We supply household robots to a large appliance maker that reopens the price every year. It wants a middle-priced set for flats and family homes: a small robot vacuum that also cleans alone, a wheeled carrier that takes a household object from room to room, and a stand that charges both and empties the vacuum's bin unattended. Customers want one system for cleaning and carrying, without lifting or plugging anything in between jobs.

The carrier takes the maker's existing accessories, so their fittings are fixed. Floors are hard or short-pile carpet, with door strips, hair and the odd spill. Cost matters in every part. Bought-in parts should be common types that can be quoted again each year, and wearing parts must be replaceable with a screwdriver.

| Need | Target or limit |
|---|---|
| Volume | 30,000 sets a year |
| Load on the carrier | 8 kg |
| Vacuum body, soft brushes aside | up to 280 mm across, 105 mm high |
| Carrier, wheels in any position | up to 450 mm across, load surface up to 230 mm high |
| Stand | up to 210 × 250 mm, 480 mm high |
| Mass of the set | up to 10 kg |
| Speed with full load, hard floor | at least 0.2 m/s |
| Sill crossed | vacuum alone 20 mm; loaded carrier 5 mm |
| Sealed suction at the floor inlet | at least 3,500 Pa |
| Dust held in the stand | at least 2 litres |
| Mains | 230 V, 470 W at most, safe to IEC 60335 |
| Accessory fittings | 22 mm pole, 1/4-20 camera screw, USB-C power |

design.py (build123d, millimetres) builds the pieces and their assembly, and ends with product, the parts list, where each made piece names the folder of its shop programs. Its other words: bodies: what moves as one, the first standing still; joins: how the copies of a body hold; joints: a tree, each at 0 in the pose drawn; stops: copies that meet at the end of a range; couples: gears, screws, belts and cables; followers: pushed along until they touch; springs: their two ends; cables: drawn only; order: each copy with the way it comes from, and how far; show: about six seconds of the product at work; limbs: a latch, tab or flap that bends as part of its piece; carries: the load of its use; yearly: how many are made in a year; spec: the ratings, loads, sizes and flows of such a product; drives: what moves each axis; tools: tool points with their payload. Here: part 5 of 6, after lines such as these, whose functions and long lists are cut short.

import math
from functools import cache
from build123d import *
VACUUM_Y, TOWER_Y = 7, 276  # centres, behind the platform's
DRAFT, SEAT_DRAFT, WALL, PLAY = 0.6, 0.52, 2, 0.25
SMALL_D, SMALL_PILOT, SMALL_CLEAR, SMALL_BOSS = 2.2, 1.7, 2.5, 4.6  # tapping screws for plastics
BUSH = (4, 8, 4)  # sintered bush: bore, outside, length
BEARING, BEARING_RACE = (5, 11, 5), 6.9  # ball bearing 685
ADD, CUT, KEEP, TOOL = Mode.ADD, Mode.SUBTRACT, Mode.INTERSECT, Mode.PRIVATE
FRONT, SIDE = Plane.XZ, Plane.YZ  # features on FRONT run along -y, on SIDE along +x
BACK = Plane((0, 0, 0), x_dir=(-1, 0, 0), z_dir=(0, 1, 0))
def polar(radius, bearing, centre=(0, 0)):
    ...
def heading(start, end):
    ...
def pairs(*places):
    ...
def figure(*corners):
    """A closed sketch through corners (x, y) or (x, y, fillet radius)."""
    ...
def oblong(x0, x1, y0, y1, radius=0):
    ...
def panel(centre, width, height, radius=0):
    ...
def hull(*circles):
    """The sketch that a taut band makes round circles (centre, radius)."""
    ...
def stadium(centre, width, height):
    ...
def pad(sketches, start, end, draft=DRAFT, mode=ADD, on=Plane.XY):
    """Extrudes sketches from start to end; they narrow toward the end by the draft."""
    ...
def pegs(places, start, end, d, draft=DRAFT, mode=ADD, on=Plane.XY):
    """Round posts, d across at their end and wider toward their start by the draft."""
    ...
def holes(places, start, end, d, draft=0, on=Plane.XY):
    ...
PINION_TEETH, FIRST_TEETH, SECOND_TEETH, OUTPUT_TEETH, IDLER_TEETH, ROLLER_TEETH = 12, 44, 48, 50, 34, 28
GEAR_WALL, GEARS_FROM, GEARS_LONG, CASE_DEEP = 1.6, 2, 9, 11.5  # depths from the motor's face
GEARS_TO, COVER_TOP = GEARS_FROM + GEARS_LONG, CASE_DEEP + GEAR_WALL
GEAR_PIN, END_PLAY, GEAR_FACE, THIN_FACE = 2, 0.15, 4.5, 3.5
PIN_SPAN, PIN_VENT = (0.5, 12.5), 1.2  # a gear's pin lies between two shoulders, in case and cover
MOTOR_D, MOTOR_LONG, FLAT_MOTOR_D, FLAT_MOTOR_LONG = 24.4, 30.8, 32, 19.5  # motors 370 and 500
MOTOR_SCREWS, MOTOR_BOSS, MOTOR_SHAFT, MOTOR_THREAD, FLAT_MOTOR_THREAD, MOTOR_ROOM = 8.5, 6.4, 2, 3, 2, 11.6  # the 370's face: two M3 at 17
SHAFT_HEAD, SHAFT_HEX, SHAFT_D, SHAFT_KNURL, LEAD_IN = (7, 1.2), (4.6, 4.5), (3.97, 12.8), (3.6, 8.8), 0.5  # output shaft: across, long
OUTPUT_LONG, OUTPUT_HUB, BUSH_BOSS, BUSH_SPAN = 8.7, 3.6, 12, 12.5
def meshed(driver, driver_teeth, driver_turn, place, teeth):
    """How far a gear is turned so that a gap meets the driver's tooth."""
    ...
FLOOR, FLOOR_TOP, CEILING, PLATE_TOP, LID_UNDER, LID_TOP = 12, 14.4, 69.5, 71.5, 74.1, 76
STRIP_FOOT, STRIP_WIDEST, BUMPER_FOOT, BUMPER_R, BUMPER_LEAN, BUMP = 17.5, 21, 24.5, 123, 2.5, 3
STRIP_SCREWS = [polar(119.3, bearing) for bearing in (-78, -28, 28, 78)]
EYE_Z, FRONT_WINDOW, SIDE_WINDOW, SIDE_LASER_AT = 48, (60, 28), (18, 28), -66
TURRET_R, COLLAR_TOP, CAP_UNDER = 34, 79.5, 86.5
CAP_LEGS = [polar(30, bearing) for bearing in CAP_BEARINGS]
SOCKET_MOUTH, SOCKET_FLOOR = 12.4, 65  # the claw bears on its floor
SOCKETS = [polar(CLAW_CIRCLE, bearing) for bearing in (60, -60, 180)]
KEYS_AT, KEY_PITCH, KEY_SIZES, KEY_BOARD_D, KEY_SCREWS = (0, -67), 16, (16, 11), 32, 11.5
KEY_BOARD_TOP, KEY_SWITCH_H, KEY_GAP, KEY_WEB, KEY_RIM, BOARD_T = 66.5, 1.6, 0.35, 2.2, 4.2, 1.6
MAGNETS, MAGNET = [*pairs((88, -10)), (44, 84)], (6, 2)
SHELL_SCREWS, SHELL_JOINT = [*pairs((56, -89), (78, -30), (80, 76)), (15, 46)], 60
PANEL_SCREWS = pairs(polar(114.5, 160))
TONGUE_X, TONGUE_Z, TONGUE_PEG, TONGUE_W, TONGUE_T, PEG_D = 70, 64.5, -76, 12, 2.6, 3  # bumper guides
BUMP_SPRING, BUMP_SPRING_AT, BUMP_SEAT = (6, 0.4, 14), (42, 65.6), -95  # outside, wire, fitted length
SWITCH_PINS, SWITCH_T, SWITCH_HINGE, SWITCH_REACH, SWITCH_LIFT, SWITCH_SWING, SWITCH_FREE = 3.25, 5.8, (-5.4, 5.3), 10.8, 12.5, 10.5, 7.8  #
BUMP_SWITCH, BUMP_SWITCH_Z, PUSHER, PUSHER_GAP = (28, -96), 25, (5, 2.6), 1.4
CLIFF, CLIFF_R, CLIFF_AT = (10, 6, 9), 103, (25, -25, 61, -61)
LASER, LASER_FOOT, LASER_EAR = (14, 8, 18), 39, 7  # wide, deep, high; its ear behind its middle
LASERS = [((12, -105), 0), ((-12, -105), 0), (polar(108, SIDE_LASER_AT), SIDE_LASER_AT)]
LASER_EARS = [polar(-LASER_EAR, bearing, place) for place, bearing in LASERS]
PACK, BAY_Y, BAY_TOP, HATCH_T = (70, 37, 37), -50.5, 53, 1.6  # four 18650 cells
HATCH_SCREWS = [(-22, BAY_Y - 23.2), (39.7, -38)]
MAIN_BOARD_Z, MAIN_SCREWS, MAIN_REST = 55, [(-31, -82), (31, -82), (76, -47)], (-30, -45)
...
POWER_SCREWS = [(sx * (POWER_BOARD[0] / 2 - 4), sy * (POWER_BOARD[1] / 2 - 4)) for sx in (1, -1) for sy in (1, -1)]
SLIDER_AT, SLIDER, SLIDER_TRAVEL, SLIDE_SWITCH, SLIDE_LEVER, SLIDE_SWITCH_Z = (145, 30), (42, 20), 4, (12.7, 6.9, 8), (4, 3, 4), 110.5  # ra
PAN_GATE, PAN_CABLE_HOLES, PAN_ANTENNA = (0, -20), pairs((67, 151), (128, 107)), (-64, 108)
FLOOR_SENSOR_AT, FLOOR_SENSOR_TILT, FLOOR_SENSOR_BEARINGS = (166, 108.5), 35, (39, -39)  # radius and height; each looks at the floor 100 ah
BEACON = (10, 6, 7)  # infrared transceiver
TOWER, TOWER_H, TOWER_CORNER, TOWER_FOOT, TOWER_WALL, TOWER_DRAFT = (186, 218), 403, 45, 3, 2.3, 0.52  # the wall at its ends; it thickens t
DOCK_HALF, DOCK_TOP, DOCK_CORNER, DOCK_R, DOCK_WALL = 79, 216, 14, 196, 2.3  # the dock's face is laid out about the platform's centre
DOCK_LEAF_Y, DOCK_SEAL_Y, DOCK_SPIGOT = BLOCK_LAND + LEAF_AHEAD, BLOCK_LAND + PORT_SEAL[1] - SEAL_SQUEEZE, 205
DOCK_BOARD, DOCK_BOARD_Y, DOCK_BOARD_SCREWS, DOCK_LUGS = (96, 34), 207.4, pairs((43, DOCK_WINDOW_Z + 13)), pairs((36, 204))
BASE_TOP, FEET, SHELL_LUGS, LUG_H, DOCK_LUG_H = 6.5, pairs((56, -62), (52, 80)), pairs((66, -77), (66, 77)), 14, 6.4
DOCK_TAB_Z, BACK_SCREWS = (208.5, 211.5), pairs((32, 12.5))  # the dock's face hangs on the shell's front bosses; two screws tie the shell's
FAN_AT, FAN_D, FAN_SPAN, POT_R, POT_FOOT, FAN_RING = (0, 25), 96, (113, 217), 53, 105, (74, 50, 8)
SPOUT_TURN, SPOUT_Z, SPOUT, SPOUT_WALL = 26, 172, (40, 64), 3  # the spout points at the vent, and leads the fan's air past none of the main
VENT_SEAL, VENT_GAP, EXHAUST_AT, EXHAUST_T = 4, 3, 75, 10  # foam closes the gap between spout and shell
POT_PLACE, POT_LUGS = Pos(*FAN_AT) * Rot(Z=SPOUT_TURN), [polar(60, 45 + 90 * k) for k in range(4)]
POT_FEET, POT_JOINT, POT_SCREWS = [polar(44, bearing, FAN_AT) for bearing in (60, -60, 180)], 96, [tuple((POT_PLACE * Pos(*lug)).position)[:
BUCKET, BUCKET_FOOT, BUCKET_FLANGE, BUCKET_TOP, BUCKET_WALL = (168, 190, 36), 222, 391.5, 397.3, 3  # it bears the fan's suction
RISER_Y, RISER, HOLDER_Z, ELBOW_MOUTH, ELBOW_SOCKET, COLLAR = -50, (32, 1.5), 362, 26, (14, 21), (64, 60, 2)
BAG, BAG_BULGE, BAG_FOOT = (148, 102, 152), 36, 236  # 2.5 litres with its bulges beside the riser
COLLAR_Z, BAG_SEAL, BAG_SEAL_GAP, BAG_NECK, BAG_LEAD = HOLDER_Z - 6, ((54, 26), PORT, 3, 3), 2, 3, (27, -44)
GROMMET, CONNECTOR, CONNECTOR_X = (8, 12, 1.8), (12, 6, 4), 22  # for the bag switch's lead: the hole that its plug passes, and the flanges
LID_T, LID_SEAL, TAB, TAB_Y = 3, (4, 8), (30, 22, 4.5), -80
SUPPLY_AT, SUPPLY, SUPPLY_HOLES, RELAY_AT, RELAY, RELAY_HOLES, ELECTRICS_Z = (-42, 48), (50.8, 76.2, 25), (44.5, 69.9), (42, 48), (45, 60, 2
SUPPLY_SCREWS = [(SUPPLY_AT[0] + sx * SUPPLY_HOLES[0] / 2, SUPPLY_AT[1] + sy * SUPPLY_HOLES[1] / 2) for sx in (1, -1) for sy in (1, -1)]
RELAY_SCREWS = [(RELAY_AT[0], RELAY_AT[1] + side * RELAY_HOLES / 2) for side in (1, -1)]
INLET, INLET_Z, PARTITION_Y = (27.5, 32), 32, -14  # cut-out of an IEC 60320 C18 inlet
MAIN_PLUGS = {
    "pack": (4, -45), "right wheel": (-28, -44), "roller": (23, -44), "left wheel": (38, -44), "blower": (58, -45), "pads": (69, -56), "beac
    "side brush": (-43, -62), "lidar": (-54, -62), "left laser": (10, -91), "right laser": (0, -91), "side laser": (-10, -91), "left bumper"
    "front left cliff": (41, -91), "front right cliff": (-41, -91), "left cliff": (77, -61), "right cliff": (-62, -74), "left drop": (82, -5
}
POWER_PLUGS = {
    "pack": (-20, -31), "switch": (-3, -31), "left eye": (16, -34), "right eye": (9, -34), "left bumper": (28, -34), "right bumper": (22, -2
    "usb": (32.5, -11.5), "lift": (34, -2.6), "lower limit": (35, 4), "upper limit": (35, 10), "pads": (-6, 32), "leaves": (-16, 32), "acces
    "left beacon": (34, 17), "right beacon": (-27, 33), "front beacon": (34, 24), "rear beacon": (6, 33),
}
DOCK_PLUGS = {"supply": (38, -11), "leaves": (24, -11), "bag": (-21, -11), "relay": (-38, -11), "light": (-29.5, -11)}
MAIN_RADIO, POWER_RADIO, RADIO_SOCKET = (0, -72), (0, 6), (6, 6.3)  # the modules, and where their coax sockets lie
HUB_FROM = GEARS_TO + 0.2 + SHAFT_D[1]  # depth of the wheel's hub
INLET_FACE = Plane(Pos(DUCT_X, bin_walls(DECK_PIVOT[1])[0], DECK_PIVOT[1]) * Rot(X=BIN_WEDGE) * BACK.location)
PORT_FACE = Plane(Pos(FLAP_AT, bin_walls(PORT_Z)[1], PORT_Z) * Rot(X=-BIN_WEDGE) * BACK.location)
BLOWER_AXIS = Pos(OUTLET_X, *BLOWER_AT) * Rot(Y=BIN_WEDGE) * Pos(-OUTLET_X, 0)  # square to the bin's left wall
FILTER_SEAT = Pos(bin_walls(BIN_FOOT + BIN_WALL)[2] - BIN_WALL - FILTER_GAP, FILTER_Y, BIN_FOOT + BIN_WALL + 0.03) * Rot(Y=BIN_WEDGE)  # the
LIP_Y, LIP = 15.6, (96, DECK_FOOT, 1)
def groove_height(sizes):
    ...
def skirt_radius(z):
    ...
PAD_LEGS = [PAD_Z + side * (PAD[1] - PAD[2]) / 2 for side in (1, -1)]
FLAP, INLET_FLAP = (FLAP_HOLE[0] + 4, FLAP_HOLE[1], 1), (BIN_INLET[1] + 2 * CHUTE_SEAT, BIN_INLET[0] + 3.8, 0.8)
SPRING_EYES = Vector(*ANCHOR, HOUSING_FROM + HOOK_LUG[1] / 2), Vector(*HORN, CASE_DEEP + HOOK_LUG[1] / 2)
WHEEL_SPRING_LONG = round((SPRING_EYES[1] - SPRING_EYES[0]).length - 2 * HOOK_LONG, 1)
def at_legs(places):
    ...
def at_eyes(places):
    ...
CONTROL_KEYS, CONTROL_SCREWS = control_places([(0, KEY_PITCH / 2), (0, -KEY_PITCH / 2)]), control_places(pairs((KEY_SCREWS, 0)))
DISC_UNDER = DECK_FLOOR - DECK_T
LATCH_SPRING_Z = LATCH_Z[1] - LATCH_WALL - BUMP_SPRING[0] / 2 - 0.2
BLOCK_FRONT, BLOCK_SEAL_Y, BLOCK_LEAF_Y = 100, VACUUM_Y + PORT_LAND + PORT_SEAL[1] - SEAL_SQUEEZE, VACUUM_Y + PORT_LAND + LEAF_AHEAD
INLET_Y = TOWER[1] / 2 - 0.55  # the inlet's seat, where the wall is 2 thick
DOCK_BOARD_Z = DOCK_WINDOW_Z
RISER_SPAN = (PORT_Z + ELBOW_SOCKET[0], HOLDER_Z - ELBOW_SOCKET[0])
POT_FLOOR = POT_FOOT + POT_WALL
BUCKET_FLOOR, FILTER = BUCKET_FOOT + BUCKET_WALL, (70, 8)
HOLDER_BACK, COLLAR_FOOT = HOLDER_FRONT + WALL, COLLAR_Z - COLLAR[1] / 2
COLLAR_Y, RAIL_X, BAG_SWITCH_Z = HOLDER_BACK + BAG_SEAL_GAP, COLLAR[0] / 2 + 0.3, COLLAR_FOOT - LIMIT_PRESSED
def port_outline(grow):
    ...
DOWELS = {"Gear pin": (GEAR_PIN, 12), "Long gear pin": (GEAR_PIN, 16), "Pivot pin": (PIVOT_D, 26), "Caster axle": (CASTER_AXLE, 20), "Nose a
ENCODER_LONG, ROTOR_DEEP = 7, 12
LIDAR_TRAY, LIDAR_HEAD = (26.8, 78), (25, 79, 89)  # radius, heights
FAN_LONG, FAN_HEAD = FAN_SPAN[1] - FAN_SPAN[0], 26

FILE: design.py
def make_laser():
    with BuildPart() as sensor:
        pad(panel((0, 0), *LASER[:2], 1), 0, LASER[2], 0)
        pad(hull(((0, 0), 3.2), ((0, LASER_EAR), 2.8)), 0, GEAR_WALL, 0)
        holes([(0, LASER_EAR)], -1, 3, SMALL_CLEAR)
        holes(pairs((3.2, EYE_Z - LASER_FOOT)), LASER[1], LASER[1] / 2 - 1, 4.5, on=FRONT)
    return sensor.part


def make_pack(width, depth, height):
    """Rows of 18650 cells along x, in a shrunk sleeve."""
    with BuildPart() as pack:
        pad(panel((0, height / 2), depth, height, 9), -width / 2, width / 2, 0, on=SIDE)
    return pack.part


def make_bin_filter():
    """Its clean side lies on x = 0, and it stands on z = 0."""
    deep, wide, high = BIN_FILTER
    pitch = (wide - 2) / PLEATS
    with BuildPart() as cassette:
        pad(oblong(-deep, 0, -wide / 2, wide / 2), 0, high, 0)
        for start, end, shift in ((1 - deep, 1, 0.25), (-1, -deep - 1, 0.75)):  # pleats
            pad([oblong(start, end, y - pitch / 8, y + pitch / 8) for y in (1 - wide / 2 + (k + shift) * pitch for k in range(PLEATS))], 3, high - 3, 0, CUT)
    return cassette.part


def make_filter_mesh():
    _, wide, high = BIN_FILTER
    with BuildPart() as mesh:
        pad(panel((0, high / 2), wide, high), 0, -MESH_T, 0, on=SIDE)
        pad([panel((0, high / 2 + k * (high - 4) / 3), wide - 5, (high - 10) / 3, 1) for k in (-1, 0, 1)], -0.3, -MESH_T - 1, 0, CUT, SIDE)
    return mesh.part


def make_usb_socket():
    with BuildPart() as socket:
        pad(stadium((0, 0), *USB[:2]), 0, -USB[2], 0)
        pad(stadium((0, 0), USB[0] - 0.6, USB[1] - 0.6), 1, 1.2 - USB[2], 0, CUT)
        pad(panel((0, 0), 6.7, 0.7), 1 - USB[2], -1.4, 0)
    return socket.part


def make_terminal():
    with BuildPart() as socket:
        pad(panel((0, 0), *TERMINAL[:2]), 0, -TERMINAL[2], 0)
        pad(hull(*((ear, 3.2) for ear in TERMINAL_EARS)), WALL - TERMINAL[2], -TERMINAL[2], 0)
        holes(TERMINAL_EARS, 0, -TERMINAL[2] - 1, SMALL_CLEAR)
        pad([panel((x, 0), 1, TERMINAL[1] - 4) for x in TERMINAL_WAYS], 1, 2 - TERMINAL[2], 0, CUT)
    return socket.part


def make_inlet():
    """Its flange seats on z = 0."""
    with BuildPart() as inlet:
        pad(panel((0, 0), 31, 36, 2), 0, 3, 0)
        pad(panel((0, 0), INLET[0] - 0.2, INLET[1] - 0.2, 2), 0, -24, 0)
        pad([oblong(side * 13, side * (INLET[0] / 2 + 0.5), -4, 4) for side in (1, -1)], -2.05, -5, 0)  # snaps
        pad(figure((-12, -3), (12, -3), (12, 8), (7, 13), (-7, 13), (-12, 8)), 4, -14, 0, CUT)
        pad([panel(at, 2, 4) for at in pairs((7, 3))], -15, 0, 0)
        pad([panel(at, 0.8, 6.3) for at in pairs((7, 3))], -24, -32, 0)  # tabs
    return inlet.part


def make_supply():
    with BuildPart() as supply:
        pad(panel((0, 0), *SUPPLY[:2]), 0, BOARD_T, 0)
        pad(panel((0, 0), 26, 24, 1), BOARD_T, SUPPLY[2] - 3, 0)  # transformer
        pegs([(-9, 23), (8, -22)], BOARD_T, SUPPLY[2] - 5, 13, 0)
        pad([panel((side * 9, side * 33), 12, 7) for side in (1, -1)], BOARD_T, 11, 0)  # plugs
        holes([(x - SUPPLY_AT[0], y - SUPPLY_AT[1]) for x, y in SUPPLY_SCREWS], -1, 3, 3.2)
    return supply.part


def make_relay():
    ends = [(0, side * RELAY_HOLES / 2) for side in (1, -1)]
    with BuildPart() as relay:
        pad(panel((0, 0), *RELAY[:2], 2), 0, RELAY[2] - 3, 0)
        pad([panel((0, y * 1.2), 11, 20, 4) for _, y in ends], RELAY[2], 3, 0, CUT)
        pegs(pairs((12.7, 23), (12.7, -23)), RELAY[2] - 3, RELAY[2], 7, 0)  # terminals
        holes(ends, -1, 4, 4.5)
    return relay.part


BAG_FRONT = COLLAR_Y + COLLAR[2] + BAG_NECK


def make_bag():
    """It hangs by its stiff collar in the holder."""
    front, notch = BAG_FRONT, RAIL_X + 5
    half = lambda i: [(notch + i, front + i), (notch + i, front - BAG_BULGE + i, 14 - i), (BAG[0] / 2 - i, front - BAG_BULGE + i, 18 - i), (BAG[0] / 2 - i, front + BAG[1] - i, 26 - i)]
    body = lambda inset: pad(figure(*half(inset), *((-x, *rest) for x, *rest in half(inset)[::-1])), BAG_FOOT + inset, BAG_FOOT + BAG[2] - inset, 0, TOOL)
    with BuildPart() as bag:
        add(body(0) - body(0.8))
        pad(panel((0, COLLAR_Z), *COLLAR[:2], 5), COLLAR_Y, COLLAR_Y + COLLAR[2], 0, on=BACK)
        pad(port_outline(WALL), COLLAR_Y + 1, front + 0.4, 0, on=BACK)
        pad(port_outline(0.5), COLLAR_Y - 1, front + 2, 0, CUT, BACK)
    return bag.part


# ================================================================ putting it together
PLACES, BODIES, JOINS, JOINTS, STOPS, COUPLES, FOLLOWERS, LIMBS, SPRINGS, DRIVES, GROUPS = {}, {"tower": []}, [], [], [], [], [], [], [], [], []
VACUUM, PLATFORM, DOCK, OVER = Pos(0, VACUUM_Y), Location(), Pos(0, TOWER_Y), Rot(X=180)
UP, DOWN, AHEAD, BEHIND, LEFT, RIGHT = [0, 0, 1], [0, 0, -1], [0, -1, 0], [0, 1, 0], [1, 0, 0], [-1, 0, 0]


def point(frame, x=0, y=0, z=0):
    return [round(value, 3) + 0.0 for value in (frame * Pos(x, y, z)).position]


def along(frame, x=0, y=0, z=1):
    return [round(value, 4) + 0.0 for value in (frame * Pos(x, y, z)).position - frame.position]


def fit(piece, place, body, **joins):
    """Notes one more copy of a piece, with its body and its joins, and gives its name."""
    PLACES.setdefault(piece, []).append(place)
    name = f"{piece}-{len(PLACES[piece])}"
    BODIES.setdefault(body, []).append(name)
    JOINS.extend([name, other, kind] for kind, other in joins.items())
    return name


def put(copies, way=None, travel=120, **more):
    return {"put": [copies] if isinstance(copies, str) else list(copies), **({"from": way, "travel": travel} if way else {}), **more}


def group(name, first, *steps):
    GROUPS.append({"group": name, "steps": [put(first), *steps]})
    return "@" + name


def screws(size, frame, places, z, body, side=1, travel=120):
    """The step that drives screws whose heads bear at z, from the frame's upper side (1) or its lower (-1)."""
    return put([fit(size, frame * Pos(*place, z) * Rot(X=90 - 90 * side), body) for place in places], along(frame, z=side), travel)


def joint(name, kind, on, frame, axis, **more):
    """A joint, and the body of the same name that it moves."""
    JOINTS.append({"name": name, "type": kind, "on": on, "moves": name, "at": point(frame), "axis": axis, **more})
    return name


def stops(name, end, first, last, start=0):
    STOPS.extend({"joint": name, "at": at, "between": list(pair)} for at, pair in ((start, first), (end, last)))


def drive(name, by, rated, peak, speed):
    DRIVES.append({"joint": name, "by": by, "rated": rated, "peak": peak, "speed": speed})


def spring(piece, frame, length, first, last):
    name = fit(piece, frame, first)
    SPRINGS.append({"copy": name, "from": [first, point(frame)], "to": [last, point(frame, z=length)]})
    return name


def switch(name, frame, on, holder, pusher, pressed=0):
    """A microswitch, on the holder's two pegs if it has one; its lever follows the pusher, and may stand pressed by so many degrees."""
    case, hinge = fit("Microswitch", frame, on, **({"press": holder} if holder else {})), Pos(*SWITCH_HINGE, SWITCH_T / 2)
    lever = fit("Microswitch lever", frame * hinge * Rot(Z=-pressed) * hinge.inverse(), joint(name, "hinge", on, frame * hinge, along(frame, z=-1), range=[-pressed, SWITCH_SWING - pressed]))
    FOLLOWERS.append({"joint": name, "between": [lever, pusher], "toward": -1})
    return [case, lever]


def gear_train(name, on, frame, hand, output, driven, stages):
    """Places gears from the output back to the motor, each turned into mesh. A stage: its name, piece, centre, depth, whether it is turned over, the teeth that drive and those that are driven."""
    (centre, teeth, turned), body, copies = output, name, []
    for stage, piece, at, depth, over, driving, driven_teeth in stages:
        turned = meshed(centre, teeth, turned, at, driving)
        place = frame * Pos(at[0], hand * at[1], depth) * Rot(Z=hand * turned) * Rot(X=180 * over)
        copies.append(fit(piece, place, joint(f"{name} {stage}", "hinge", on, place, along(frame, z=hand))))
        COUPLES.append({"follows": f"{name} {stage}", "drive": body, "ratio": -teeth / driving, "between": [copies[-1], driven]})
        centre, teeth, body, driven = at, driven_teeth, f"{name} {stage}", copies[-1]
    return copies


def first_stages(first, motor):
    return [("first gear", "First gear", first, GEARS_FROM, False, PINION_TEETH, FIRST_TEETH), ("rotor", "Pinion", motor, GEARS_FROM, False, PINION_TEETH, 0)]


def motor_steps(name, piece, on, frame, hand, motor, first, pinion, screw="Motor screw", turned=90):
    """A motor screwed behind a gearbox's wall, by screws with a locking patch, and its pinion pressed on."""
    place = frame * Pos(motor[0], hand * motor[1]) * Rot(Z=hand * heading(motor, first) + turned)
    parts = [fit(piece, place, on), fit(piece + " shaft", place, f"{name} rotor", press=pinion)]
    return parts, [put(parts, along(frame, z=-1), 60), screws(screw, place, pairs((MOTOR_SCREWS, 0)), GEAR_WALL, on, travel=30), put(pinion, along(frame), 30)]


def bushes(frame, body, holder, span):
    return [put(fit("Bush", frame * Pos(Z=z), body, press=holder), along(frame, z=side), 80) for z, side in ((0, -1), (span - BUSH[2], 1))]


def wheel_module(side, hand, top):
    """Motor, three gear stages and wheel on a sprung arm, in a housing that takes three screws."""
    frame, name, arm = VACUUM * Plane((hand * ARM_X, 0, 0), x_dir=(0, 1, 0), z_dir=(hand, 0, 0)).location, f"{side} wheel", f"{side} arm"
    at, out, title = lambda place, depth=0: frame * Pos(place[0], hand * place[1], depth), along(frame), side.capitalize()
    joint(arm, "hinge", "vacuum", at(PIVOT, CASE_DEEP), LEFT, range=[0, DROP], lifted=True)
    joint(name, "hinge", arm, at(AXLE, HUB_FROM), LEFT)
    case, cover, housing = fit(f"{title} arm case", frame, arm), fit(f"{title} arm cover", frame, arm), fit(f"{title} wheel housing", frame, "vacuum")
    output, hub = fit("Output gear", at(AXLE, GEARS_TO - OUTPUT_LONG), name), fit("Wheel hub", at(AXLE, WHEEL_FROM), name)
    shaft = fit("Output shaft", at(AXLE, HUB_FROM + SHAFT_HEX[1]), name, press=hub)
    JOINS.append([shaft, output, "press"])
    second, first, pinion = gear_train(name, arm, frame, hand, (AXLE, OUTPUT_TEETH, 0), output, [("second gear", "Second gear", SECOND_AT, GEARS_TO, True, PINION_TEETH, SECOND_TEETH), *first_stages(FIRST_AT, MOTOR_AT)])
    motor, mounting = motor_steps(name, "Wheel motor", arm, frame, hand, MOTOR_AT, FIRST_AT, pinion)
    drive(name, motor, 0.12, 0.45, 573)
    stops(arm, DROP, (case, top), (cover, housing))
    wheel = group(name, hub, put(fit("Wheel tyre", at(AXLE, WHEEL_FROM), name, overmould=hub), out, 20), put(shaft, out, 40))
    lid = group(f"{side} cover", cover, *bushes(at(AXLE, GEARS_TO + 0.3), arm, cover, BUSH_SPAN))
    drop = switch(f"{side} drop switch", at(DROP_SWITCH, HOUSING_IN - SWITCH_T * (hand > 0)) * Rot(Z=-90 * hand) * Rot(X=90 - 90 * hand), "vacuum", housing, cover)
    shell = group(f"{side} housing", housing, put(fit("Pivot pin", at(PIVOT, HOUSING_FROM + 7 - DOWELS["Pivot pin"][1]), "vacuum", press=housing), along(frame, z=-1), 40), put(drop, along(frame, z=-1), 40))
    anchor, horn = (at((eye.X, eye.Y), eye.Z).position for eye in SPRING_EYES)
    pull = spring("Wheel spring", Plane(anchor, z_dir=horn - anchor).offset(HOOK_LONG).location, WHEEL_SPRING_LONG, "vacuum", arm)
    module = group(
        f"{side} wheel module", case, put([fit("Gear pin", at(pin, PIN_SPAN[0]), arm, press=case) for pin in (FIRST_AT, SECOND_AT)], out, 30), *mounting, put(first, out, 30), put(output, out, 30), put(second, out, 30),
        put(lid, out, 30), screws("Cap screw", frame, [(y, hand * z) for y, z in ARM_SCREWS], COVER_TOP, arm, travel=40), put(wheel, out, 40), put(shell, out, 60), put(pull, UP, 20))
    return [put(module, UP), screws("Case screw", VACUUM, [(hand * (ARM_X + depth), y) for y, depth in HOUSING_EARS], EAR_Z + WALL, "vacuum")]


def brush_deck(chassis, shell):
    """The roller in its floating tunnel, with its motor and three gear stages."""
    frame, name = VACUUM * SIDE.offset(DECK_SPAN[1]).location, "roller"
    deck = joint("brush deck", "hinge", "vacuum", VACUUM * Pos(DUCT_X, *DECK_PIVOT), RIGHT, range=[-FLOAT, FLOAT], lifted=True, holds_by="load")
    axle = VACUUM * Pos(0, *ROLLER_AT)
    joint(name, "hinge", deck, axle, LEFT)
    hood, case, cover, core = fit("Brush deck", VACUUM, deck), fit("Roller case", frame, deck), fit("Roller cover", frame, deck), fit("Roller core", axle, name)
    output = fit("Roller gear", frame * Pos(*ROLLER_AT, GEARS_TO) * Rot(Z=45) * OVER, name)
    idler, first, pinion = gear_train(name, deck, frame, 1, (ROLLER_AT, ROLLER_TEETH, 45), output, [("idler", "Idler gear", IDLER_AT, GEARS_TO, True, IDLER_TEETH, IDLER_TEETH), *first_stages(ROLLER_FIRST_AT, ROLLER_MOTOR_AT)])
    motor, mounting = motor_steps(name, "Roller motor", deck, frame, 1, ROLLER_MOTOR_AT, ROLLER_FIRST_AT, pinion)
    drive(name, motor, 0.03, 0.12, 7200)
    stops(deck, FLOAT, (hood, chassis), (hood, shell), -FLOAT)
    pin = fit("Roller pin", axle * Pos(ROLLER_BUSH_X - END_PLAY, 0) * Rot(Y=-90), name, press=core)
    bearing = group("roller bearing", pin, put(fit("Bush", axle * SIDE.offset(ROLLER_BUSH_X).location, deck), LEFT, 20), put(fit("Felt washer", axle * SIDE.offset(ROLLER_SPAN[0] - FELT[2]).location, name), LEFT, 20))
    roller = group(name, core, put(fit("Roller sleeve", axle * SIDE.offset(ROLLER_SPAN[0]).location, name, press=core), RIGHT), put(bearing, RIGHT, 20))
    guard = fit("Roller guard", VACUUM, deck, snap=hood)
    lip = fit("Guard lip", VACUUM * Pos(sum(ROLLER_SPAN) / 2, LIP_Y + LIP[2], DECK_FOOT - LIP[1] / 2) * FRONT.location, deck, glue=guard)
    gearbox = group("roller gearbox", case, put([fit("Gear pin", frame * Pos(*pin, PIN_SPAN[0]), deck, press=case) for pin in (ROLLER_FIRST_AT, IDLER_AT)], LEFT, 30), *mounting, put(first, LEFT, 30), put(idler, LEFT, 30), put(output, LEFT, 30), put(cover, LEFT, 30))
    seal = fit("Inlet seal", VACUUM * INLET_FACE.offset(-INLET_GAP).location, deck, glue=hood)
    return group(deck, hood, put(roller, DOWN, 60), put(group("guard", guard, put(lip, AHEAD, 5, path=[[0, -5, 0], [0, 0, -10]])), DOWN, 30), put(gearbox, LEFT, 60), screws("Long screw", frame, ROLLER_SCREWS, COVER_TOP, deck, travel=40), put(seal, BEHIND, 20))


def side_brush():
    frame, name = VACUUM * Pos(Z=BRUSH_MOTOR_Z) * OVER, "side brush"
    axle = VACUUM * Pos(*BRUSH_AT) * Rot(Z=BRUSH_TURN)
    joint(name, "hinge", "vacuum", axle * Pos(Z=BRUSH_BOSS[1]), UP)
    cover, output = fit("Brush cover", frame, "vacuum"), fit("Brush gear", axle * Pos(Z=BRUSH_MOTOR_Z - BRUSH_OUTPUT) * OVER, name)
    first, pinion = gear_train(name, "vacuum", frame, -1, (BRUSH_AT, OUTPUT_TEETH, BRUSH_TURN), output, first_stages(BRUSH_FIRST_AT, BRUSH_MOTOR_AT))
    motor, mounting = motor_steps(name, "Brush motor", "vacuum", frame, -1, BRUSH_MOTOR_AT, BRUSH_FIRST_AT, pinion, "Flat motor screw", -90)
    drive(name, motor, 0.02, 0.08, 1200)
    top = group("side brush drive", cover, put(fit("Long gear pin", frame * Pos(BRUSH_FIRST_AT[0], -BRUSH_FIRST_AT[1]), "vacuum", press=cover), DOWN, 30), *mounting)
    return [
        put(output, UP), put(first, UP), put(top, UP), screws("Short screw", VACUUM, BRUSH_SCREWS, BRUSH_MOTOR_Z, "vacuum"),
        put(fit("Side brush", axle, name), DOWN, 40), screws("Short screw", axle, [(0, 0)], BRUSH_HUB[0], name, -1, 40)]


def caster(name, on, frame, sizes, fork_piece, kind):
    """A fork on its stem, with the axle; gives the fork, the wheel's frame and the steps before and after the wheel."""
    axle, stem_seat = frame * Pos(sizes["trail"], 0, sizes["radius"]) * FRONT.location, frame * Pos(Z=sizes["top"] - STEM_GRIP)
    joint(name, "hinge", on, frame * Pos(Z=sizes["top"]), UP)
    joint(f"{name} wheel", "hinge", name, axle, along(axle))
    fork = fit(fork_piece, frame, name)
    stem = fit(f"{kind} stem", stem_seat, name, press=fork)
    pin = fit(f"{kind} axle", axle * Pos(Z=-DOWELS[f"{kind} axle"][1] / 2), name, press=fork)
    clip = fit(f"{kind} clip", stem_seat * Pos(Z=groove_height(sizes["stem"])) * Rot(Z=180), name, snap=stem)
    return fork, axle, put(stem, DOWN, 60), put(pin, along(axle), 30), put(clip, path=[along(frame, 1.35 * sizes["stem"]["d"], 0, 0), [0, 0, 90]])


def nose_caster(chassis):
    frame, name = VACUUM * Pos(*NOSE_AT) * Rot(Z=90), "nose caster"
    fork, axle, stem, pin, clip = caster(name, "vacuum", frame, NOSE_CASTER, "Nose fork", "Nose")
    return [*bushes(frame * Pos(Z=NOSE_CASTER["top"]), "vacuum", chassis, NOSE_STEM["span"]), put(group(name, fork, stem, put(fit("Nose wheel", axle, f"{name} wheel"), DOWN, 30), pin), DOWN, 60), clip]


def tail_roller(chassis):
    axle = VACUUM * Pos(0, *TAIL_AT) * SIDE.location
    roller = fit("Tail roller", axle, joint("tail roller", "hinge", "vacuum", axle, LEFT))
    return [put(roller, DOWN, 20), put(fit("Nose axle", axle * Pos(Z=-DOWELS["Nose axle"][1] / 2), "vacuum", press=chassis), LEFT, 30)]


def platform_caster(name, place, trailing, leg):
    """Two ball bearings in the leg carry the stem."""
    frame = Pos(*place) * Rot(Z=trailing)
    fork, axle, stem, pin, clip = caster(name, "platform", frame, CASTER, "Caster hood", "Caster")
    hub = fit("Caster hub", axle, f"{name} wheel")
    wheel = group(f"{name} wheel", hub, put(fit("Caster tyre", axle, f"{name} wheel", overmould=hub), along(axle), 20))
    caps = [put(fit("Hub cap", axle * Rot(X=90 - 90 * side) * Pos(Z=CASTER["width"] / 2 + 0.3 + CASTER["cheek"] - HUB_CAP[1]), name, glue=fork), along(axle, z=side), 10) for side in (1, -1)]
    # the inner rings are a slip fit, kept by their balls
    rings = [put([fit("Bearing outer ring", frame * Pos(Z=z), "platform", press=leg), fit("Bearing inner ring", frame * Pos(Z=z), name, press=stem["put"][0])], way, 90) for z, way in ((LEG_FOOT, DOWN), (STEM_TOP - BEARING[2], UP))]
    return [*rings, put(group(name, fork, stem, put(wheel, DOWN, 40), pin, *caps), DOWN, 40), clip]


def bumper_gear(name, on, frame, bumper, holder, switch_at, switch_z, spring_at, seat):
    """Two switches that the bumper presses, and two springs that push it out again; gives a step for each switch and one for the springs."""
    switches = [switch(f"{name} {side} switch", frame * Pos(hand * switch_at[0], switch_at[1], switch_z + SWITCH_T * (hand > 0)) * (OVER if hand > 0 else Rot(Z=180)), on, holder, bumper) for side, hand in (("left", 1), ("right", -1))]
    springs = [spring("Return spring", frame * Pos(x, seat, z) * FRONT.location, BUMP_SPRING[2], on, name) for x, z in pairs(spring_at)]
    return [put(pair, UP) for pair in switches], put(springs, BEHIND, 140)


def beacon(body, frame, pane):
    return fit("Beacon", frame, body, glue=pane)


def charging_pads(body, holder, land):
    return put([fit("Charging pad", Pos(x, land - PAD_SUNK, PAD_Z) * FRONT.location, body, press=holder) for x in (PAD_X, -PAD_X)], BEHIND, 20)

def rubber_valve(piece, frame, size, body, cup, swing):
    """A flap that bends at its root. The glue holds that edge only."""
    flap, root = fit(piece, frame, body, glue=cup), size[1] / 2 - 2.5
    LIMBS.append({"name": piece.lower(), "of": flap, "box": [[-size[0], -size[1], -1], [size[0], root, 2]], "at": point(frame, 0, root, size[2]), "axis": along(frame, -1, 0, 0), "range": [0, swing]})
    return flap


def vacuum_unit():
    body = joint("vacuum", "slide", "platform", VACUUM, AHEAD, range=[0, 400], loose=True, after={"claws": CLAW_LIFT})  # it rolls anywhere on its wheels
    chassis, shell, panel_copy = fit("Chassis", VACUUM, body), fit("Top shell", VACUUM, body), fit("Rear panel", VACUUM, body)

    bumper_body = joint("bumper", "slide", body, VACUUM * Pos(0, -BUMPER_R, TONGUE_Z), BEHIND, range=[0, BUMP])
    bumper = fit("Bumper", VACUUM, bumper_body)
    stops(bumper_body, BUMP, (bumper, shell), (bumper, chassis))
    switches, springs = bumper_gear(bumper_body, body, VACUUM, bumper, chassis, BUMP_SWITCH, BUMP_SWITCH_Z, BUMP_SPRING_AT, BUMP_SEAT)
    front = group(
        bumper_body, bumper, put(fit("Front window", VACUUM, bumper_body, glue=bumper), BEHIND, 140), put(fit("Side window", VACUUM, bumper_body, glue=bumper), path=[[12, 0, 0], [0, 70, 0]]),
        put(fit("Bumper strip", VACUUM, bumper_body), DOWN, 20), screws("Short screw", VACUUM, STRIP_SCREWS, BUMPER_FOOT - WALL, bumper_body, -1, 20), springs)

    pane = fit("Rear window", VACUUM, body, glue=panel_copy)
    rear = group("rear panel", panel_copy, charging_pads(body, panel_copy, VACUUM_Y + PORT_LAND), put(pane, AHEAD, 40), put(beacon(body, VACUUM * Pos(0, skirt_radius(REAR_WINDOW_Z) - WALL - 1.34 - BEACON[1] / 2, REAR_WINDOW_Z - BEACON[2] / 2), pane), AHEAD, 40))

    lidar = [fit("Lidar", VACUUM, body), fit("Lidar head", VACUUM, joint("lidar", "hinge", body, VACUUM * Pos(Z=LIDAR_TRAY[1]), UP))]
    drive("lidar", lidar, 0.004, 0.015, 1800)
    magnets = [fit("Magnet", VACUUM * Pos(*place, PLATE_TOP - MAGNET[1]), body, glue=shell) for place in MAGNETS]
    top = group(
        "top shell", shell, put([fit("Claw socket", VACUUM * Pos(*place, LID_UNDER - 0.2), body, press=shell) for place in SOCKETS], UP, 30), put(magnets, UP, 30),
        put(fit("Turret cap", VACUUM, body), UP, 30), screws("Cap screw", VACUUM, CAP_LEGS, COLLAR_TOP - WALL, body, -1), put(lidar, DOWN), screws("Short screw", VACUUM, LIDAR_EARS, LIDAR_Z - WALL, body, -1),
        put(fit("Key board", VACUUM * Pos(*KEYS_AT, KEY_BOARD_TOP - BOARD_T), body), DOWN), screws("Short screw", VACUUM, pairs((KEY_SCREWS, KEYS_AT[1])), KEY_BOARD_TOP - BOARD_T, body, -1), put(fit("Vacuum keypad", VACUUM, body, glue=shell), UP, 30))
    lid = fit("Lid", VACUUM, body)
    catches = [fit("Magnet", VACUUM * Pos(*place, PLATE_TOP), body, glue=lid, magnet=magnet) for place, magnet in zip(MAGNETS, magnets)]

    on_axis = lambda x: VACUUM * BLOWER_AXIS * SIDE.offset(x).location
    volute, outward, inward = VACUUM * BLOWER_AXIS * Pos(BLOWER_SPAN[1], 0) * Rot(Y=-90), along(on_axis(0)), along(on_axis(0), z=-1)
    blower = [fit("Blower", volute, body), fit("Blower impeller", volute, joint("blower", "hinge", body, volute, inward))]
    drive("blower", blower, 0.006, 0.02, 228000)
    rings = [put(fit("Blower ring", on_axis(x), body, press=blower[0]), way, 20) for x, way in zip(RING_X, (inward, outward))]
    rings.append(put(fit("Blower seal", on_axis(RING_X[0] - FOAM_T), body, glue=blower[0]), inward, 20))

    cup, back, seat = fit("Bin", VACUUM, body, rests=chassis), VACUUM * PORT_FACE.location, VACUUM * FILTER_SEAT
    flap = rubber_valve("Bin flap", back * Pos(0, -0.5), FLAP, body, cup, 70)  # the blower draws it shut, and the tower's fan open
    trap = rubber_valve("Inlet flap", VACUUM * Pos(DUCT_X - 0.1, sum(CHUTE_Y) / 2, CHUTE_TOP) * Rot(Z=-90), INLET_FLAP, body, cup, INLET_SWING)  # the air lifts it, and it turns the dirt away from the filter
    cassette = [fit("Bin filter", seat, body), fit("Filter mesh", seat * Pos(-BIN_FILTER[0], 0), body)]
    sealed = group("filter", cassette, put(fit("Filter seal", seat * Pos(Z=BIN_FILTER[2] / 2) * SIDE.location, body, glue=cassette[0]), LEFT, 10))
    dust_bin = group("bin", cup, put(flap, BEHIND, 10), put(trap, UP, 30), put(fit("Flap seal", back, body, glue=cup), BEHIND, 10), put(sealed, UP, 60), put(fit("Bin lid", VACUUM, body, snap=cup), UP, 15))

    board, toggle = fit("Main board", VACUUM * Pos(Z=MAIN_BOARD_Z), body), VACUUM * Pos(*MAIN_SWITCH_AT, MAIN_BOARD_Z + BOARD_T + SLIDE_SWITCH[2]) * OVER
    main_switch = [fit("Main switch", toggle, body, solder=board), fit("Main switch lever", toggle * Pos(-SLIDER_TRAVEL / 2, 0), joint("main switch", "slide", body, toggle, LEFT, range=[0, SLIDER_TRAVEL]))]
    stops("main switch", SLIDER_TRAVEL, main_switch[::-1], main_switch[::-1])
    bearing, radius, high = ANTENNA_AT
    flat = VACUUM * Rot(Z=bearing) * Pos(0, -radius, FLOOR_TOP - 0.2) * Rot(X=SEAT_DRAFT) * Pos(Z=high - FLOOR_TOP) * BACK.location

    return group(
        body, chassis, put(fit("Antenna", flat, body, glue=chassis), along(flat), 10), put(brush_deck(chassis, shell), UP), *side_brush(), *nose_caster(chassis), *tail_roller(chassis),
        put([fit("Cliff sensor", VACUUM * Rot(Z=bearing) * Pos(0, -CLIFF_R, FLOOR_TOP), body, glue=chassis) for bearing in CLIFF_AT], UP),
        put(fit("Speaker", VACUUM * Pos(*SPEAKER_AT, FLOOR_TOP), body, glue=chassis), UP), *switches,
        put([fit("Laser sensor", VACUUM * Pos(*place, LASER_FOOT) * Rot(Z=bearing), body) for place, bearing in LASERS], UP), screws("Short screw", VACUUM, LASER_EARS, LASER_FOOT + GEAR_WALL, body),
        *wheel_module("left", 1, shell), *wheel_module("right", -1, shell), put(group("blower", blower, *rings), UP),
        put(group("main board", board, put(main_switch, UP, 20)), UP), screws("Short screw", VACUUM, MAIN_SCREWS, MAIN_BOARD_Z + BOARD_T, body),
        put(rear, BEHIND, 60), screws("Short screw", VACUUM, PANEL_SCREWS, FLOOR_TOP - WALL, body, -1, 30), put(front, AHEAD, 140), put(top, UP), screws("Case screw", VACUUM, SHELL_SCREWS, SHELL_JOINT - WALL, body, -1),
        put(fit("Battery", VACUUM * Pos(0, BAY_Y, FLOOR + HATCH_T), body), DOWN, 60), put(fit("Battery hatch", VACUUM, body), DOWN, 30), screws("Short screw", VACUUM, HATCH_SCREWS, FLOOR, body, -1, 30),
        put(dust_bin, UP), put(group("lid", lid, put(catches, DOWN, 10)), UP, 40))


def contacts(body, y):
    leaves = [fit("Contact leaf", Pos(x, y), body) for x in (PAD_X, -PAD_X)]
    return [put(leaves, BEHIND, 60), screws("Short screw", BACK.location, pairs((PAD_X, LEAF_HOLE_Z)), y, body, travel=60)]


def port_seal(body, holder, y):
    return put(fit("Port seal", Pos(0, y, PORT_Z) * FRONT.location, body, glue=holder), AHEAD, 60)


LIMIT_TURNED = SWITCH_LIFT - math.degrees(math.asin((LIMIT_PRESSED - SWITCH_HINGE[1] - 0.15) / SWITCH_REACH))


def claw_lift():
    """A gearmotor turns a lead screw in the spider that carries the three claws; the spider slides on a rod."""
    frame, body = Pos(*LIFT_AT, LIFT_MOTOR_Z), "platform"
    claws = joint("claws", "slide", body, Pos(*LIFT_AT, SPIDER_Z), UP, range=[0, CLAW_LIFT])
    bracket, spider = fit("Lift frame", PLATFORM, body), fit("Spider", Pos(*LIFT_AT, SPIDER_Z), claws)
    motor = [fit("Lift motor", frame, body), fit("Lift screw", frame, joint("lift screw", "hinge", body, frame, UP))]
    nut = fit("Insert", Pos(*LIFT_AT, SPIDER_Z + SPIDER_T), claws, press=spider)
    COUPLES.append({"follows": "lift screw", "drive": claws, "ratio": -360 / LIFT_SCREW[1], "between": [motor[1], nut]})
    drive(claws, motor, 14, 55, 5.8)
    limits = []
    for end, z, way in zip(("lower", "upper"), LIMITS_Z, (1, -1)):
        parts = switch(f"{end} limit switch", Plane((FRAME_X - SWITCH_T * (way > 0), LIMIT_Y, z), x_dir=(0, 1, 0), z_dir=(way, 0, 0)).location, body, None, spider, LIMIT_TURNED * (way > 0))
        limits.append([put(parts, RIGHT, 70), screws("Switch screw", SIDE.location, [(LIMIT_Y + side * SWITCH_PINS, z) for side in (1, -1)], FRAME_X - SWITCH_T, body, -1, 70)])
    fitting = [put(nut, UP, 20), *(put(fit("Claw bush", Pos(*ROD_AT, z), claws, press=spider), way, 40) for z, way in ((SLEEVE_FOOT, DOWN), (SPIDER_Z + SPIDER_T - CLAW_BUSH[2], UP)))]
    for k, place in enumerate(CLAWS, 1):
        name = joint(f"claw {k}", "slide", claws, Pos(*place, SPIDER_Z), UP, range=list(CLAW_GIVE))
        pin = fit("Claw", Pos(*place, SOCKET_FLOOR), name)
        clip = fit("Claw clip", Pos(*place, CLAW_CLIP_Z), name, snap=pin)
        stops(name, CLAW_GIVE[1], (pin, spider), (clip, spider), CLAW_GIVE[0])
        FOLLOWERS.append({"joint": name, "between": [pin, f"Claw socket-{k}"], "toward": -1})
        fitting += [put(pin, UP, 90), put(spring("Claw spring", Pos(*place, CLAW_CLIP_Z + CLAW_CLIP[2]), CLAW_SPRING[2], name, claws), DOWN, 90), put(clip, RIGHT, 20)]
    yoke, thrust = fit("Lift yoke", PLATFORM, body), Pos(*LIFT_AT, YOKE_UNDER)
    rings = [fit("Lift bearing outer ring", thrust, body, press=yoke), fit("Lift bearing inner ring", thrust, "lift screw", press=motor[1])]
    lift = group(
        "claw lift", bracket, put(motor, DOWN, 90), screws("Gearmotor screw", frame, pairs((4.5, 0)), WALL, body, travel=70), put(fit("Guide rod", Pos(*ROD_AT, ROD_FOOT), body, press=bracket), UP, 90), *limits[0],
        put(group("spider", spider, *fitting), UP, 140), put(group("yoke", yoke, put(rings, DOWN, 20)), UP, 30), screws("Case screw", PLATFORM, YOKE_SCREWS, YOKE_JOINT - WALL, body, -1, 90), *limits[1])
    return [put(lift, UP), screws("Case screw", PLATFORM, FRAME_SCREWS, FRAME_FLOOR, body)]


def deck_group():
    body = "platform"
    deck, mount = fit("Deck", PLATFORM, body), fit("Mount", PLATFORM, body)
    latches, terminal = [], Pos(*TERMINAL_AT, MOUNT_TOP - DECK_T)
    for side, frame in (("left", Pos(0, LATCH_Y)), ("right", Pos(0, LATCH_Y) * Rot(Z=180))):
        name = joint(f"{side} latch", "slide", body, frame * Pos(LATCH_SPAN[0], 0, LATCH_SPRING_Z), along(frame, -1, 0, 0), range=[0, LATCH_PUSH])
        latch = fit("Latch", frame, name)
        stops(name, LATCH_PUSH, (latch, deck), (latch, mount))
        latches += [put(latch, along(frame, 1, 0, 0), 60), put(spring("Return spring", frame * Pos(LATCH_SPAN[0] - LATCH_PUSH, 0, LATCH_SPRING_Z) * SIDE.location, BUMP_SPRING[2], body, name), DOWN, 30)]
    top = group(
        "mount", mount, put([fit("Insert", Pos(*place, MOUNT_TOP - INSERT_RECESS[1]), body, press=mount) for place in INSERTS], UP, 20),
        put([fit("Insert cap", Pos(*place, MOUNT_TOP), body, press=mount) for place in INSERTS], UP, 20), put(fit("Pole sleeve", Pos(*POLE_AT, MOUNT_TOP - 0.8), body, glue=mount), UP, 30),
        put(fit("Accessory socket", terminal, body), DOWN, 40), screws("Short screw", terminal, TERMINAL_EARS, -TERMINAL[2], body, -1, 40), *latches)
    control = Pos(*CONTROL_AT) * Rot(Z=CONTROL_TURN)
    return deck, group(
        "deck", deck, put(fit("Mount seal", Pos(*DISC_AT, DISC_UNDER - MOUNT_GROOVE), body, glue=deck), UP, 40),
        put(top, UP, 40), screws("Case screw", PLATFORM, MOUNT_SCREWS, DISC_UNDER - DECK_T, body, -1, 30), put(fit("Key board", control * Pos(Z=CONTROL_BOARD - BOARD_T), body), DOWN, 40),
        screws("Short screw", PLATFORM, CONTROL_SCREWS, CONTROL_BOARD - BOARD_T, body, -1, 40), put(fit("Control keypad", control * Pos(Z=CONTROL_TOP - 0.8), body, glue=deck), UP, 20),
        put(fit("Camera insert", Pos(*CAMERA_AT, SHELF_Z - 1 - CAMERA_INSERT[2]), body, press=deck), UP, 20), put(fit("Camera cap", Pos(*CAMERA_AT, SHELF_Z - 1), body, press=deck), UP, 20),
        put(fit("USB socket", USB_PLACE * Pos(Z=SHELF_Z - 0.2), body, glue=deck), DOWN, 40))


def platform_unit():
    body = joint("platform", "slide", "tower", PLATFORM, AHEAD, range=[0, 400], loose=True)  # the vacuum tows it anywhere by the claws
    pan, steps = fit("Pan", PLATFORM, body), []
    for side, hand in (("left", 1), ("right", -1)):
        leg, support = fit("Leg", Rot(Z=hand * LEG_AT), body), fit(f"{side.capitalize()} support", PLATFORM, body)
        inner = Pos(hand * SUPPORT_WINDOW_AT[0], SUPPORT_FRONT + LEG_WALL + (PAN_UNDER + 1 - SUPPORT_WINDOW_AT[1]) * math.tan(math.radians(1)), SUPPORT_WINDOW_AT[1]) * Rot(X=1)
        pane = fit("Support window", inner * FRONT.location, body, glue=support)
        eye = beacon(body, inner * Pos(0, 1.2 + BEACON[1] / 2, -BEACON[2] / 2), pane)
        front = group(f"{side} leg", leg, *platform_caster(f"{side} front caster", polar(STEM_R, hand * LEG_AT), 90 + 90 * hand, leg))
        rear = group(f"{side} support", support, put(pane, path=[[0, 2.2, 0], [-3 * hand, 2, 0], [0, 0, 60]]), put(eye, UP, 60), *platform_caster(f"{side} rear caster", (hand * REAR_STEM[0], REAR_STEM[1]), 90 + 90 * hand, support))
        steps += [put(front, DOWN, 30), put(rear, DOWN, 30)]

    block, cover = fit("Dock block", PLATFORM, body), fit("Block cover", PLATFORM, body)
    pane, back_pane = fit("Block window", PLATFORM, body, glue=block), fit("Cover window", PLATFORM, body, glue=cover)
    back = group(
        "block cover", cover, charging_pads(body, cover, BLOCK_LAND), put(back_pane, AHEAD, 60),
        put(beacon(body, Pos(0, BLOCK_BACK_R - BLOCK_WALL - 1.26 - BEACON[1] / 2, COVER_WINDOW_Z - BEACON[2] / 2), back_pane), AHEAD, 60))
    dock = group(
        "dock block", block, put(pane, BEHIND, 80), put(beacon(body, Pos(0, VACUUM_Y + BLOCK_FACE_R + BLOCK_WALL + 1.2 + BEACON[1] / 2, BLOCK_WINDOW_Z - BEACON[2] / 2), pane), BEHIND, 80),
        *contacts(body, BLOCK_LEAF_Y), port_seal(body, block, BLOCK_SEAL_Y), put(back, BEHIND, 70), screws("Case screw", BACK.location, BLOCK_COVER_SCREWS, BLOCK_JOINT + WALL, body, travel=70))

    slide = Rot(Z=SLIDER_AT[1]) * Pos(0, -SLIDER_AT[0])
    knob_body = joint("power switch", "slide", body, slide * Pos(Z=SLIDE_SWITCH_Z), along(slide, 1, 0, 0), range=[0, SLIDER_TRAVEL])
    main_switch = [fit("Slide switch", slide * Pos(Z=SLIDE_SWITCH_Z), body, glue=pan), fit("Slide switch lever", slide * Pos(-SLIDER_TRAVEL / 2, 0, SLIDE_SWITCH_Z), knob_body)]
    knob = fit("Slider", slide * Pos(-SLIDER_TRAVEL / 2, 0), knob_body, press=main_switch[1])
    stops(knob_body, SLIDER_TRAVEL, (knob, pan), (knob, pan))

    band_body = joint("front band", "slide", body, Pos(0, -BAND_R, BAND_TONGUE_Z), BEHIND, range=[0, BUMP])
    band, (deck, top) = fit("Front band", PLATFORM, band_body), deck_group()
    stops(band_body, BUMP, (band, deck), (band, pan))
    switches, springs = bumper_gear(band_body, body, PLATFORM, band, pan, BAND_SWITCH, BAND_SWITCH_Z, BAND_SPRING_AT, BAND_SEAT)
    face = group(
        band_body, band, put([fit("Light ring", Pos(Z=FACE_Z) * Rot(Y=turned) * Pos(Z=-FACE_Z), band_body) for turned in (0, 180)], BEHIND, 200),
        put([fit("Eye board", Pos(x, BOARD_T - EYE_BOARD, FACE_Z) * FRONT.location, band_body) for x in (EYE_X, -EYE_X)], BEHIND, 200), screws("Cap screw", FRONT.location, at_eyes(EYE_SCREWS), EYE_BOARD - BOARD_T, band_body, -1, 200),
        put(fit("Band strip", PLATFORM, band_body), DOWN, 20), screws("Short screw", PLATFORM, SKIRT_SCREWS, BAND_FOOT - WALL, band_body, -1, 20), {**springs, "travel": 200})

    board = Pos(*POWER_BOARD_AT, POWER_BOARD_Z)
    return group(
        body, pan, put([fit("Claw bush", Pos(*place, CLAW_BUSH_Z), body, press=pan) for place in CLAWS], DOWN, 20),
        put([fit("Retaining ring", Pos(*place, CLAW_BUSH_Z - RETAINER[2]), body, press=pan) for place in CLAWS], DOWN, 20), put(main_switch, UP), put(knob, DOWN, 20), *steps,
        put([fit("Floor sensor", Rot(Z=bearing) * Pos(0, -FLOOR_SENSOR_AT[0], FLOOR_SENSOR_AT[1]) * Rot(X=-FLOOR_SENSOR_TILT), body, glue=pan) for bearing in FLOOR_SENSOR_BEARINGS], UP),
        put(fit("Antenna", Pos(*PAN_ANTENNA, PAN_TOP), body, glue=pan), UP),
        screws("Case screw", PLATFORM, at_legs(LEG_SCREWS), LEG_BOSS_TOP + WALL, body), screws("Case screw", PLATFORM, pairs(*SUPPORT_SCREWS), PAN_UNDER - WALL, body, -1),
        put(dock, DOWN), screws("Cap screw", PLATFORM, BLOCK_SCREWS, PAN_TOP, body), put(fit("Power board", board, body), UP), screws("Short screw", board, POWER_SCREWS, BOARD_T, body), *switches,
        *claw_lift(), put(face, AHEAD, 200), put(fit("Rear band", PLATFORM, body), BEHIND, 200),
        put(top, UP, 60), screws("Case screw", PLATFORM, DECK_SCREWS, DECK_JOINT - WALL, body, -1, 170),
        put(fit("Platform battery", Pos(0, BIG_BAY_Y, PAN_UNDER + HATCH_T), body), DOWN, 160), put(fit("Platform hatch", PLATFORM, body), DOWN), screws("Short screw", PLATFORM, BIG_HATCH_SCREWS, PAN_UNDER, body, -1))

def tower_steps():
    body = "tower"
    base, shell, face, pot, bucket = fit("Tower base", DOCK, body), fit("Tower shell", DOCK, body), fit("Dock face", PLATFORM, body), fit("Fan pot", DOCK * POT_PLACE, body), fit("Bucket", DOCK, body)
    lower = fit("Elbow", DOCK * Pos(0, RISER_Y, PORT_Z), body, glue=face)
    board = fit("Dock board", Pos(0, DOCK_BOARD_Y + BOARD_T, DOCK_BOARD_Z) * FRONT.location, body)
    beams = group("dock board", board, put(fit("Beam baffle", Pos(0, DOCK_BOARD_Y, DOCK_BOARD_Z) * FRONT.location, body, press=board), AHEAD, 10))
    front = group(
        "dock face", face, put(fit("Dock window", PLATFORM, body, glue=face), BEHIND, 60), put(beams, BEHIND, 30),
        screws("Short screw", BACK.location, DOCK_BOARD_SCREWS, DOCK_BOARD_Y + BOARD_T, body, travel=30), *contacts(body, DOCK_LEAF_Y), port_seal(body, face, DOCK_SEAL_Y), put(lower, BEHIND, 30))
    riser = fit("Riser", DOCK * Pos(0, RISER_Y, RISER_SPAN[0]), body, glue=lower)
    JOINS.append([riser, bucket, "glue"])  # the cement seals its way through the floor
    upper = fit("Elbow", DOCK * Pos(0, RISER_Y, HOLDER_Z) * OVER, body, glue=riser)
    holder = fit("Bag holder", DOCK, body, glue=upper)
    bag = fit("Dust bag", DOCK, body, rests=holder)
    bag_switch = switch("bag switch", DOCK * Pos(0, HOLDER_BACK, BAG_SWITCH_Z) * BACK.location, body, holder, bag, LIMIT_TURNED)
    inlet = group(
        "bag holder", holder, put(fit("Bag seal", DOCK * Pos(0, HOLDER_BACK, HOLDER_Z) * BACK.location, body, glue=holder), BEHIND, 20), put(bag_switch, BEHIND, 20),
        put(fit("Lead connector", DOCK * Pos(CONNECTOR_X, HOLDER_BACK, BAG_SWITCH_Z) * BACK.location, body, glue=holder), BEHIND, 20), put(upper, AHEAD, 20))
    mouth = along(POT_PLACE, 1, 0, 0)
    housing = group(
        "fan pot", pot, put(fit("Exhaust filter", DOCK * POT_PLACE * Pos(EXHAUST_AT, 0, SPOUT_Z) * SIDE.location, body, press=pot), mouth, 40), put(fit("Vent seal", DOCK * POT_PLACE, body, glue=pot), mouth, 30))
    motor = DOCK * Pos(*FAN_AT, FAN_SPAN[0])
    fan = [fit("Fan", motor, body), fit("Fan impeller", motor, joint("fan", "hinge", body, motor * Pos(Z=FAN_LONG - FAN_HEAD), UP))]
    drive("fan", fan, 0.1, 0.25, 180000)
    rings = [put(fit("Fan ring", DOCK * Pos(*FAN_AT, (sum(gap) - FAN_RING[2]) / 2), body, glue=under), UP, 260) for under, gap in ((pot, (POT_FLOOR, FAN_SPAN[0])), (fan[0], (FAN_SPAN[1], BUCKET_FOOT)))]
    lid_body = joint("tower lid", "slide", body, DOCK * Pos(Z=TOWER_H), UP, range=[0, 60], loose=True)
    lid = fit("Tower lid", DOCK, lid_body)  # as the suction draws it down; at rest it stands 1 higher on its foam
    top = group(lid_body, lid, put(fit("Pull tab", DOCK * Pos(0, TAB_Y, TOWER_H - LID_T), lid_body, glue=lid), DOWN, 40), put(fit("Lid seal", DOCK * Pos(Z=TOWER_H - LID_T - LID_SEAL[0]), lid_body, glue=lid), DOWN, 20))
    return [
        put(base), put([fit("Foot", DOCK * Pos(*place, TOWER_FOOT), body, glue=base) for place in FEET], DOWN, 10),
        put([fit("Power supply", DOCK * Pos(*SUPPLY_AT, ELECTRICS_Z), body), fit("Relay", DOCK * Pos(*RELAY_AT, ELECTRICS_Z), body)], UP), screws("Case screw", DOCK, SUPPLY_SCREWS, ELECTRICS_Z + BOARD_T, body), screws("Case screw", DOCK, RELAY_SCREWS, ELECTRICS_Z + 3, body),
        put(front, UP), screws("Case screw", PLATFORM, DOCK_LUGS, TOWER_FOOT, body, -1, 20), put(housing, UP, 140), screws("Case screw", DOCK, POT_FEET, POT_JOINT - WALL, body, -1), rings[0], put(fan, UP, 140), rings[1], put(riser, UP, 200),
        put(shell, UP, 400), screws("Case screw", DOCK * BACK.location, BACK_SCREWS, TOWER[1] / 2, body, travel=30), put(fit("Mains inlet", DOCK * Pos(0, INLET_Y, INLET_Z) * BACK.location, body, snap=shell), BEHIND, 50),
        put(fit("Status light", DOCK * Pos(0, 2 - TOWER[1] / 2, DOCK_TOP), body, glue=shell), AHEAD, 20), put(bucket, UP, 200), screws("Case screw", DOCK, POT_SCREWS + SHELL_LUGS, BUCKET_FLOOR, body, travel=200),
        put(fit("Grommet", DOCK * Pos(*BAG_LEAD, BUCKET_FLOOR), body, snap=bucket), UP, 200), put(fit("Fan filter", DOCK * Pos(*FAN_AT, BUCKET_FLOOR), body, press=bucket), UP, 200), put(inlet, UP, 110), put(bag, UP, 200), put(top, UP, 30)]


FINAL_STEPS = [*tower_steps(), put(group("robot", platform_unit(), put(vacuum_unit(), DOWN, 110)), AHEAD, 100)]  # the platform is set down over the vacuum


# ================================================================ cables
# The packs' leads lie in a loop, so that a pack comes out of its hatch and is unplugged there. Those of the vacuum's keys and lidar let its top shell
# be lifted by 80 and unplugged, those of the platform's deck let it be lifted by 150, and the mains leads reach out through the inlet's cut-out.
# The bag switch's lead is plugged to the dock board while the tower is open. It reaches above the tower's rim, where it is threaded through the
# bucket's floor and later plugged into the connector on the bag holder.
# Pin 1 of every plug lies toward -x, and a cable of several cores ends amid its pins. In all three units the charging contact at -x is the plus.
CABLES, BEND_RADIUS, IN_SOCKET = [], 3.5, (0.75, 1.5)  # in diameters; a socket's middle beside its place, and above the board


def lead(copy, x=0, y=0, z=0, way=UP):
    """Where a lead leaves a part and which way it runs, from the part's own coordinates."""
    piece, number = copy.rsplit("-", 1)
    place = PLACES[piece][int(number) - 1]
    return next(body for body, copies in BODIES.items() if copy in copies), Vector(point(place, x, y, z)), Vector(along(place, *way))


def socket(board, place, x=0, back=False):
    return lead(board, place[0] + x, place[1] + IN_SOCKET[0] * (-1 if back else 1), -IN_SOCKET[1] if back else BOARD_T + IN_SOCKET[1], DOWN if back else UP)


def main_socket(name, x=0):
    return socket("Main board-1", MAIN_PLUGS[name], x)


def power_socket(name, x=0):
    return socket("Power board-1", POWER_PLUGS[name], x)


def dock_socket(name, x=0):
    return socket("Dock board-1", DOCK_PLUGS[name], x, back=True)


def coax(board, radio):
    return lead(board, radio[0] + RADIO_SOCKET[0], radio[1] + RADIO_SOCKET[1], BOARD_T + 3, LEFT)


def motor_lead(copy, d, length, x=0, side=1):
    return lead(copy, x, side * (d / 2 - 5), -length, DOWN)


def switch_lead(number, terminal=0):
    return lead(f"Microswitch-{number}", 5.08 * terminal, -5, SWITCH_T / 2, AHEAD)


def leaf_lead(number):
    return lead(f"Contact leaf-{number}", 0, 0, LEAF_TOP - 1.5, BEHIND)


def pad_lead(number):
    return lead(f"Charging pad-{number}", 0, PAD_LEGS[0] - PAD_Z, PAD_LEG[1] - 0.5, BEHIND)


def accessory_lead(way):
    return lead("Accessory socket-1", TERMINAL_WAYS[way], -TERMINAL[1] / 2, -TERMINAL[2] / 2, AHEAD)


def cable(d, colour, first, last, straights, *corners):
    """Leaves each end straight, and bends round the corners between them; its last bend moves with the last part."""
    line = [first[1], first[1] + first[2] * straights[0], *map(Vector, corners), last[1] + last[2] * straights[1], last[1]]
    through, radius = [(first[0], first[1], first[2])], BEND_RADIUS * d
    for k in range(1, len(line) - 1):
        inward, outward = (line[k] - line[k - 1]).normalized(), (line[k + 1] - line[k]).normalized()
        body, half = last[0] if k == len(line) - 2 else first[0], math.radians(inward.get_angle(outward)) / 2
        if half > 0.02:
            middle = [(body, line[k] + (outward - inward).normalized() * radius * (1 / math.cos(half) - 1), (inward + outward).normalized())] if half > 0.45 else []
            through += [(body, line[k] - inward * radius * math.tan(half), inward), *middle, (body, line[k] + outward * radius * math.tan(half), outward)]
    through.append((last[0], last[1], -last[2]))
    CABLES.append({"d": d, "finish": f"{colour} rubber", "through": [[body, *([round(value, 3) + 0.0 for value in vector] for vector in vectors)] for body, *vectors in through]})


# in the vacuum
cable(1.6, "red", main_socket("pack", -2.5), lead("Battery-1", 4, PACK[1] / 2 - 3.5, PACK[2] - 1.9), (8, 5.5), (-21, -42, 67), (-8, -22, 68), (10, -24, 69))
cable(1.6, "black", main_socket("pack", 2.5), lead("Battery-1", 8, PACK[1] / 2 - 3.5, PACK[2] - 1.9), (13.5, 8), (-7, -10, 55), (7, -9, 53))
cable(1.6, "red", main_socket("pack", -5), lead("Battery-1", 2, PACK[1] / 2 - 3.5, PACK[2] - 1.9), (13.5, 10.5), (-14, -12, 50), (5, -8, 51))
cable(1.6, "black", main_socket("pack", 5), lead("Battery-1", 10, PACK[1] / 2 - 3.5, PACK[2] - 1.9), (13, 10), (-5, -17, 56), (19, -9, 55))
cable(1, "white", main_socket("pack"), lead("Battery-1", 6, PACK[1] / 2 - 3.5, PACK[2] - 1.9), (9, 7.5), (5, -4, 53), (-3, -10, 52))
cable(1.6, "grey", main_socket("left wheel", 1.25), motor_lead("Wheel motor-1", MOTOR_D, MOTOR_LONG + ENCODER_LONG), (7.5, 6.5), (30, 5, 67))
cable(1, "red", main_socket("left wheel", -3.1), motor_lead("Wheel motor-1", MOTOR_D, MOTOR_LONG + ENCODER_LONG, -2.4), (4.5, 7), (16, -18, 59))
cable(1, "black", main_socket("left wheel", -1.9), motor_lead("Wheel motor-1", MOTOR_D, MOTOR_LONG + ENCODER_LONG, 2.4), (7, 4.5), (32, 4, 65))
cable(1.6, "grey", main_socket("right wheel", 1.25), motor_lead("Wheel motor-2", MOTOR_D, MOTOR_LONG + ENCODER_LONG, side=-1), (8.5, 8), (-20, 20, 55))
cable(1, "red", main_socket("right wheel", -3.1), motor_lead("Wheel motor-2", MOTOR_D, MOTOR_LONG + ENCODER_LONG, -2.4, -1), (5.5, 5), (-27, 10, 58))
cable(1, "black", main_socket("right wheel", -1.9), motor_lead("Wheel motor-2", MOTOR_D, MOTOR_LONG + ENCODER_LONG, 2.4, -1), (5, 11), (-6, -16, 58))
cable(1.2, "red", main_socket("roller", -1), motor_lead("Roller motor-1", MOTOR_D, MOTOR_LONG + 3, -2), (8.5, 7), (19, -28, 62))
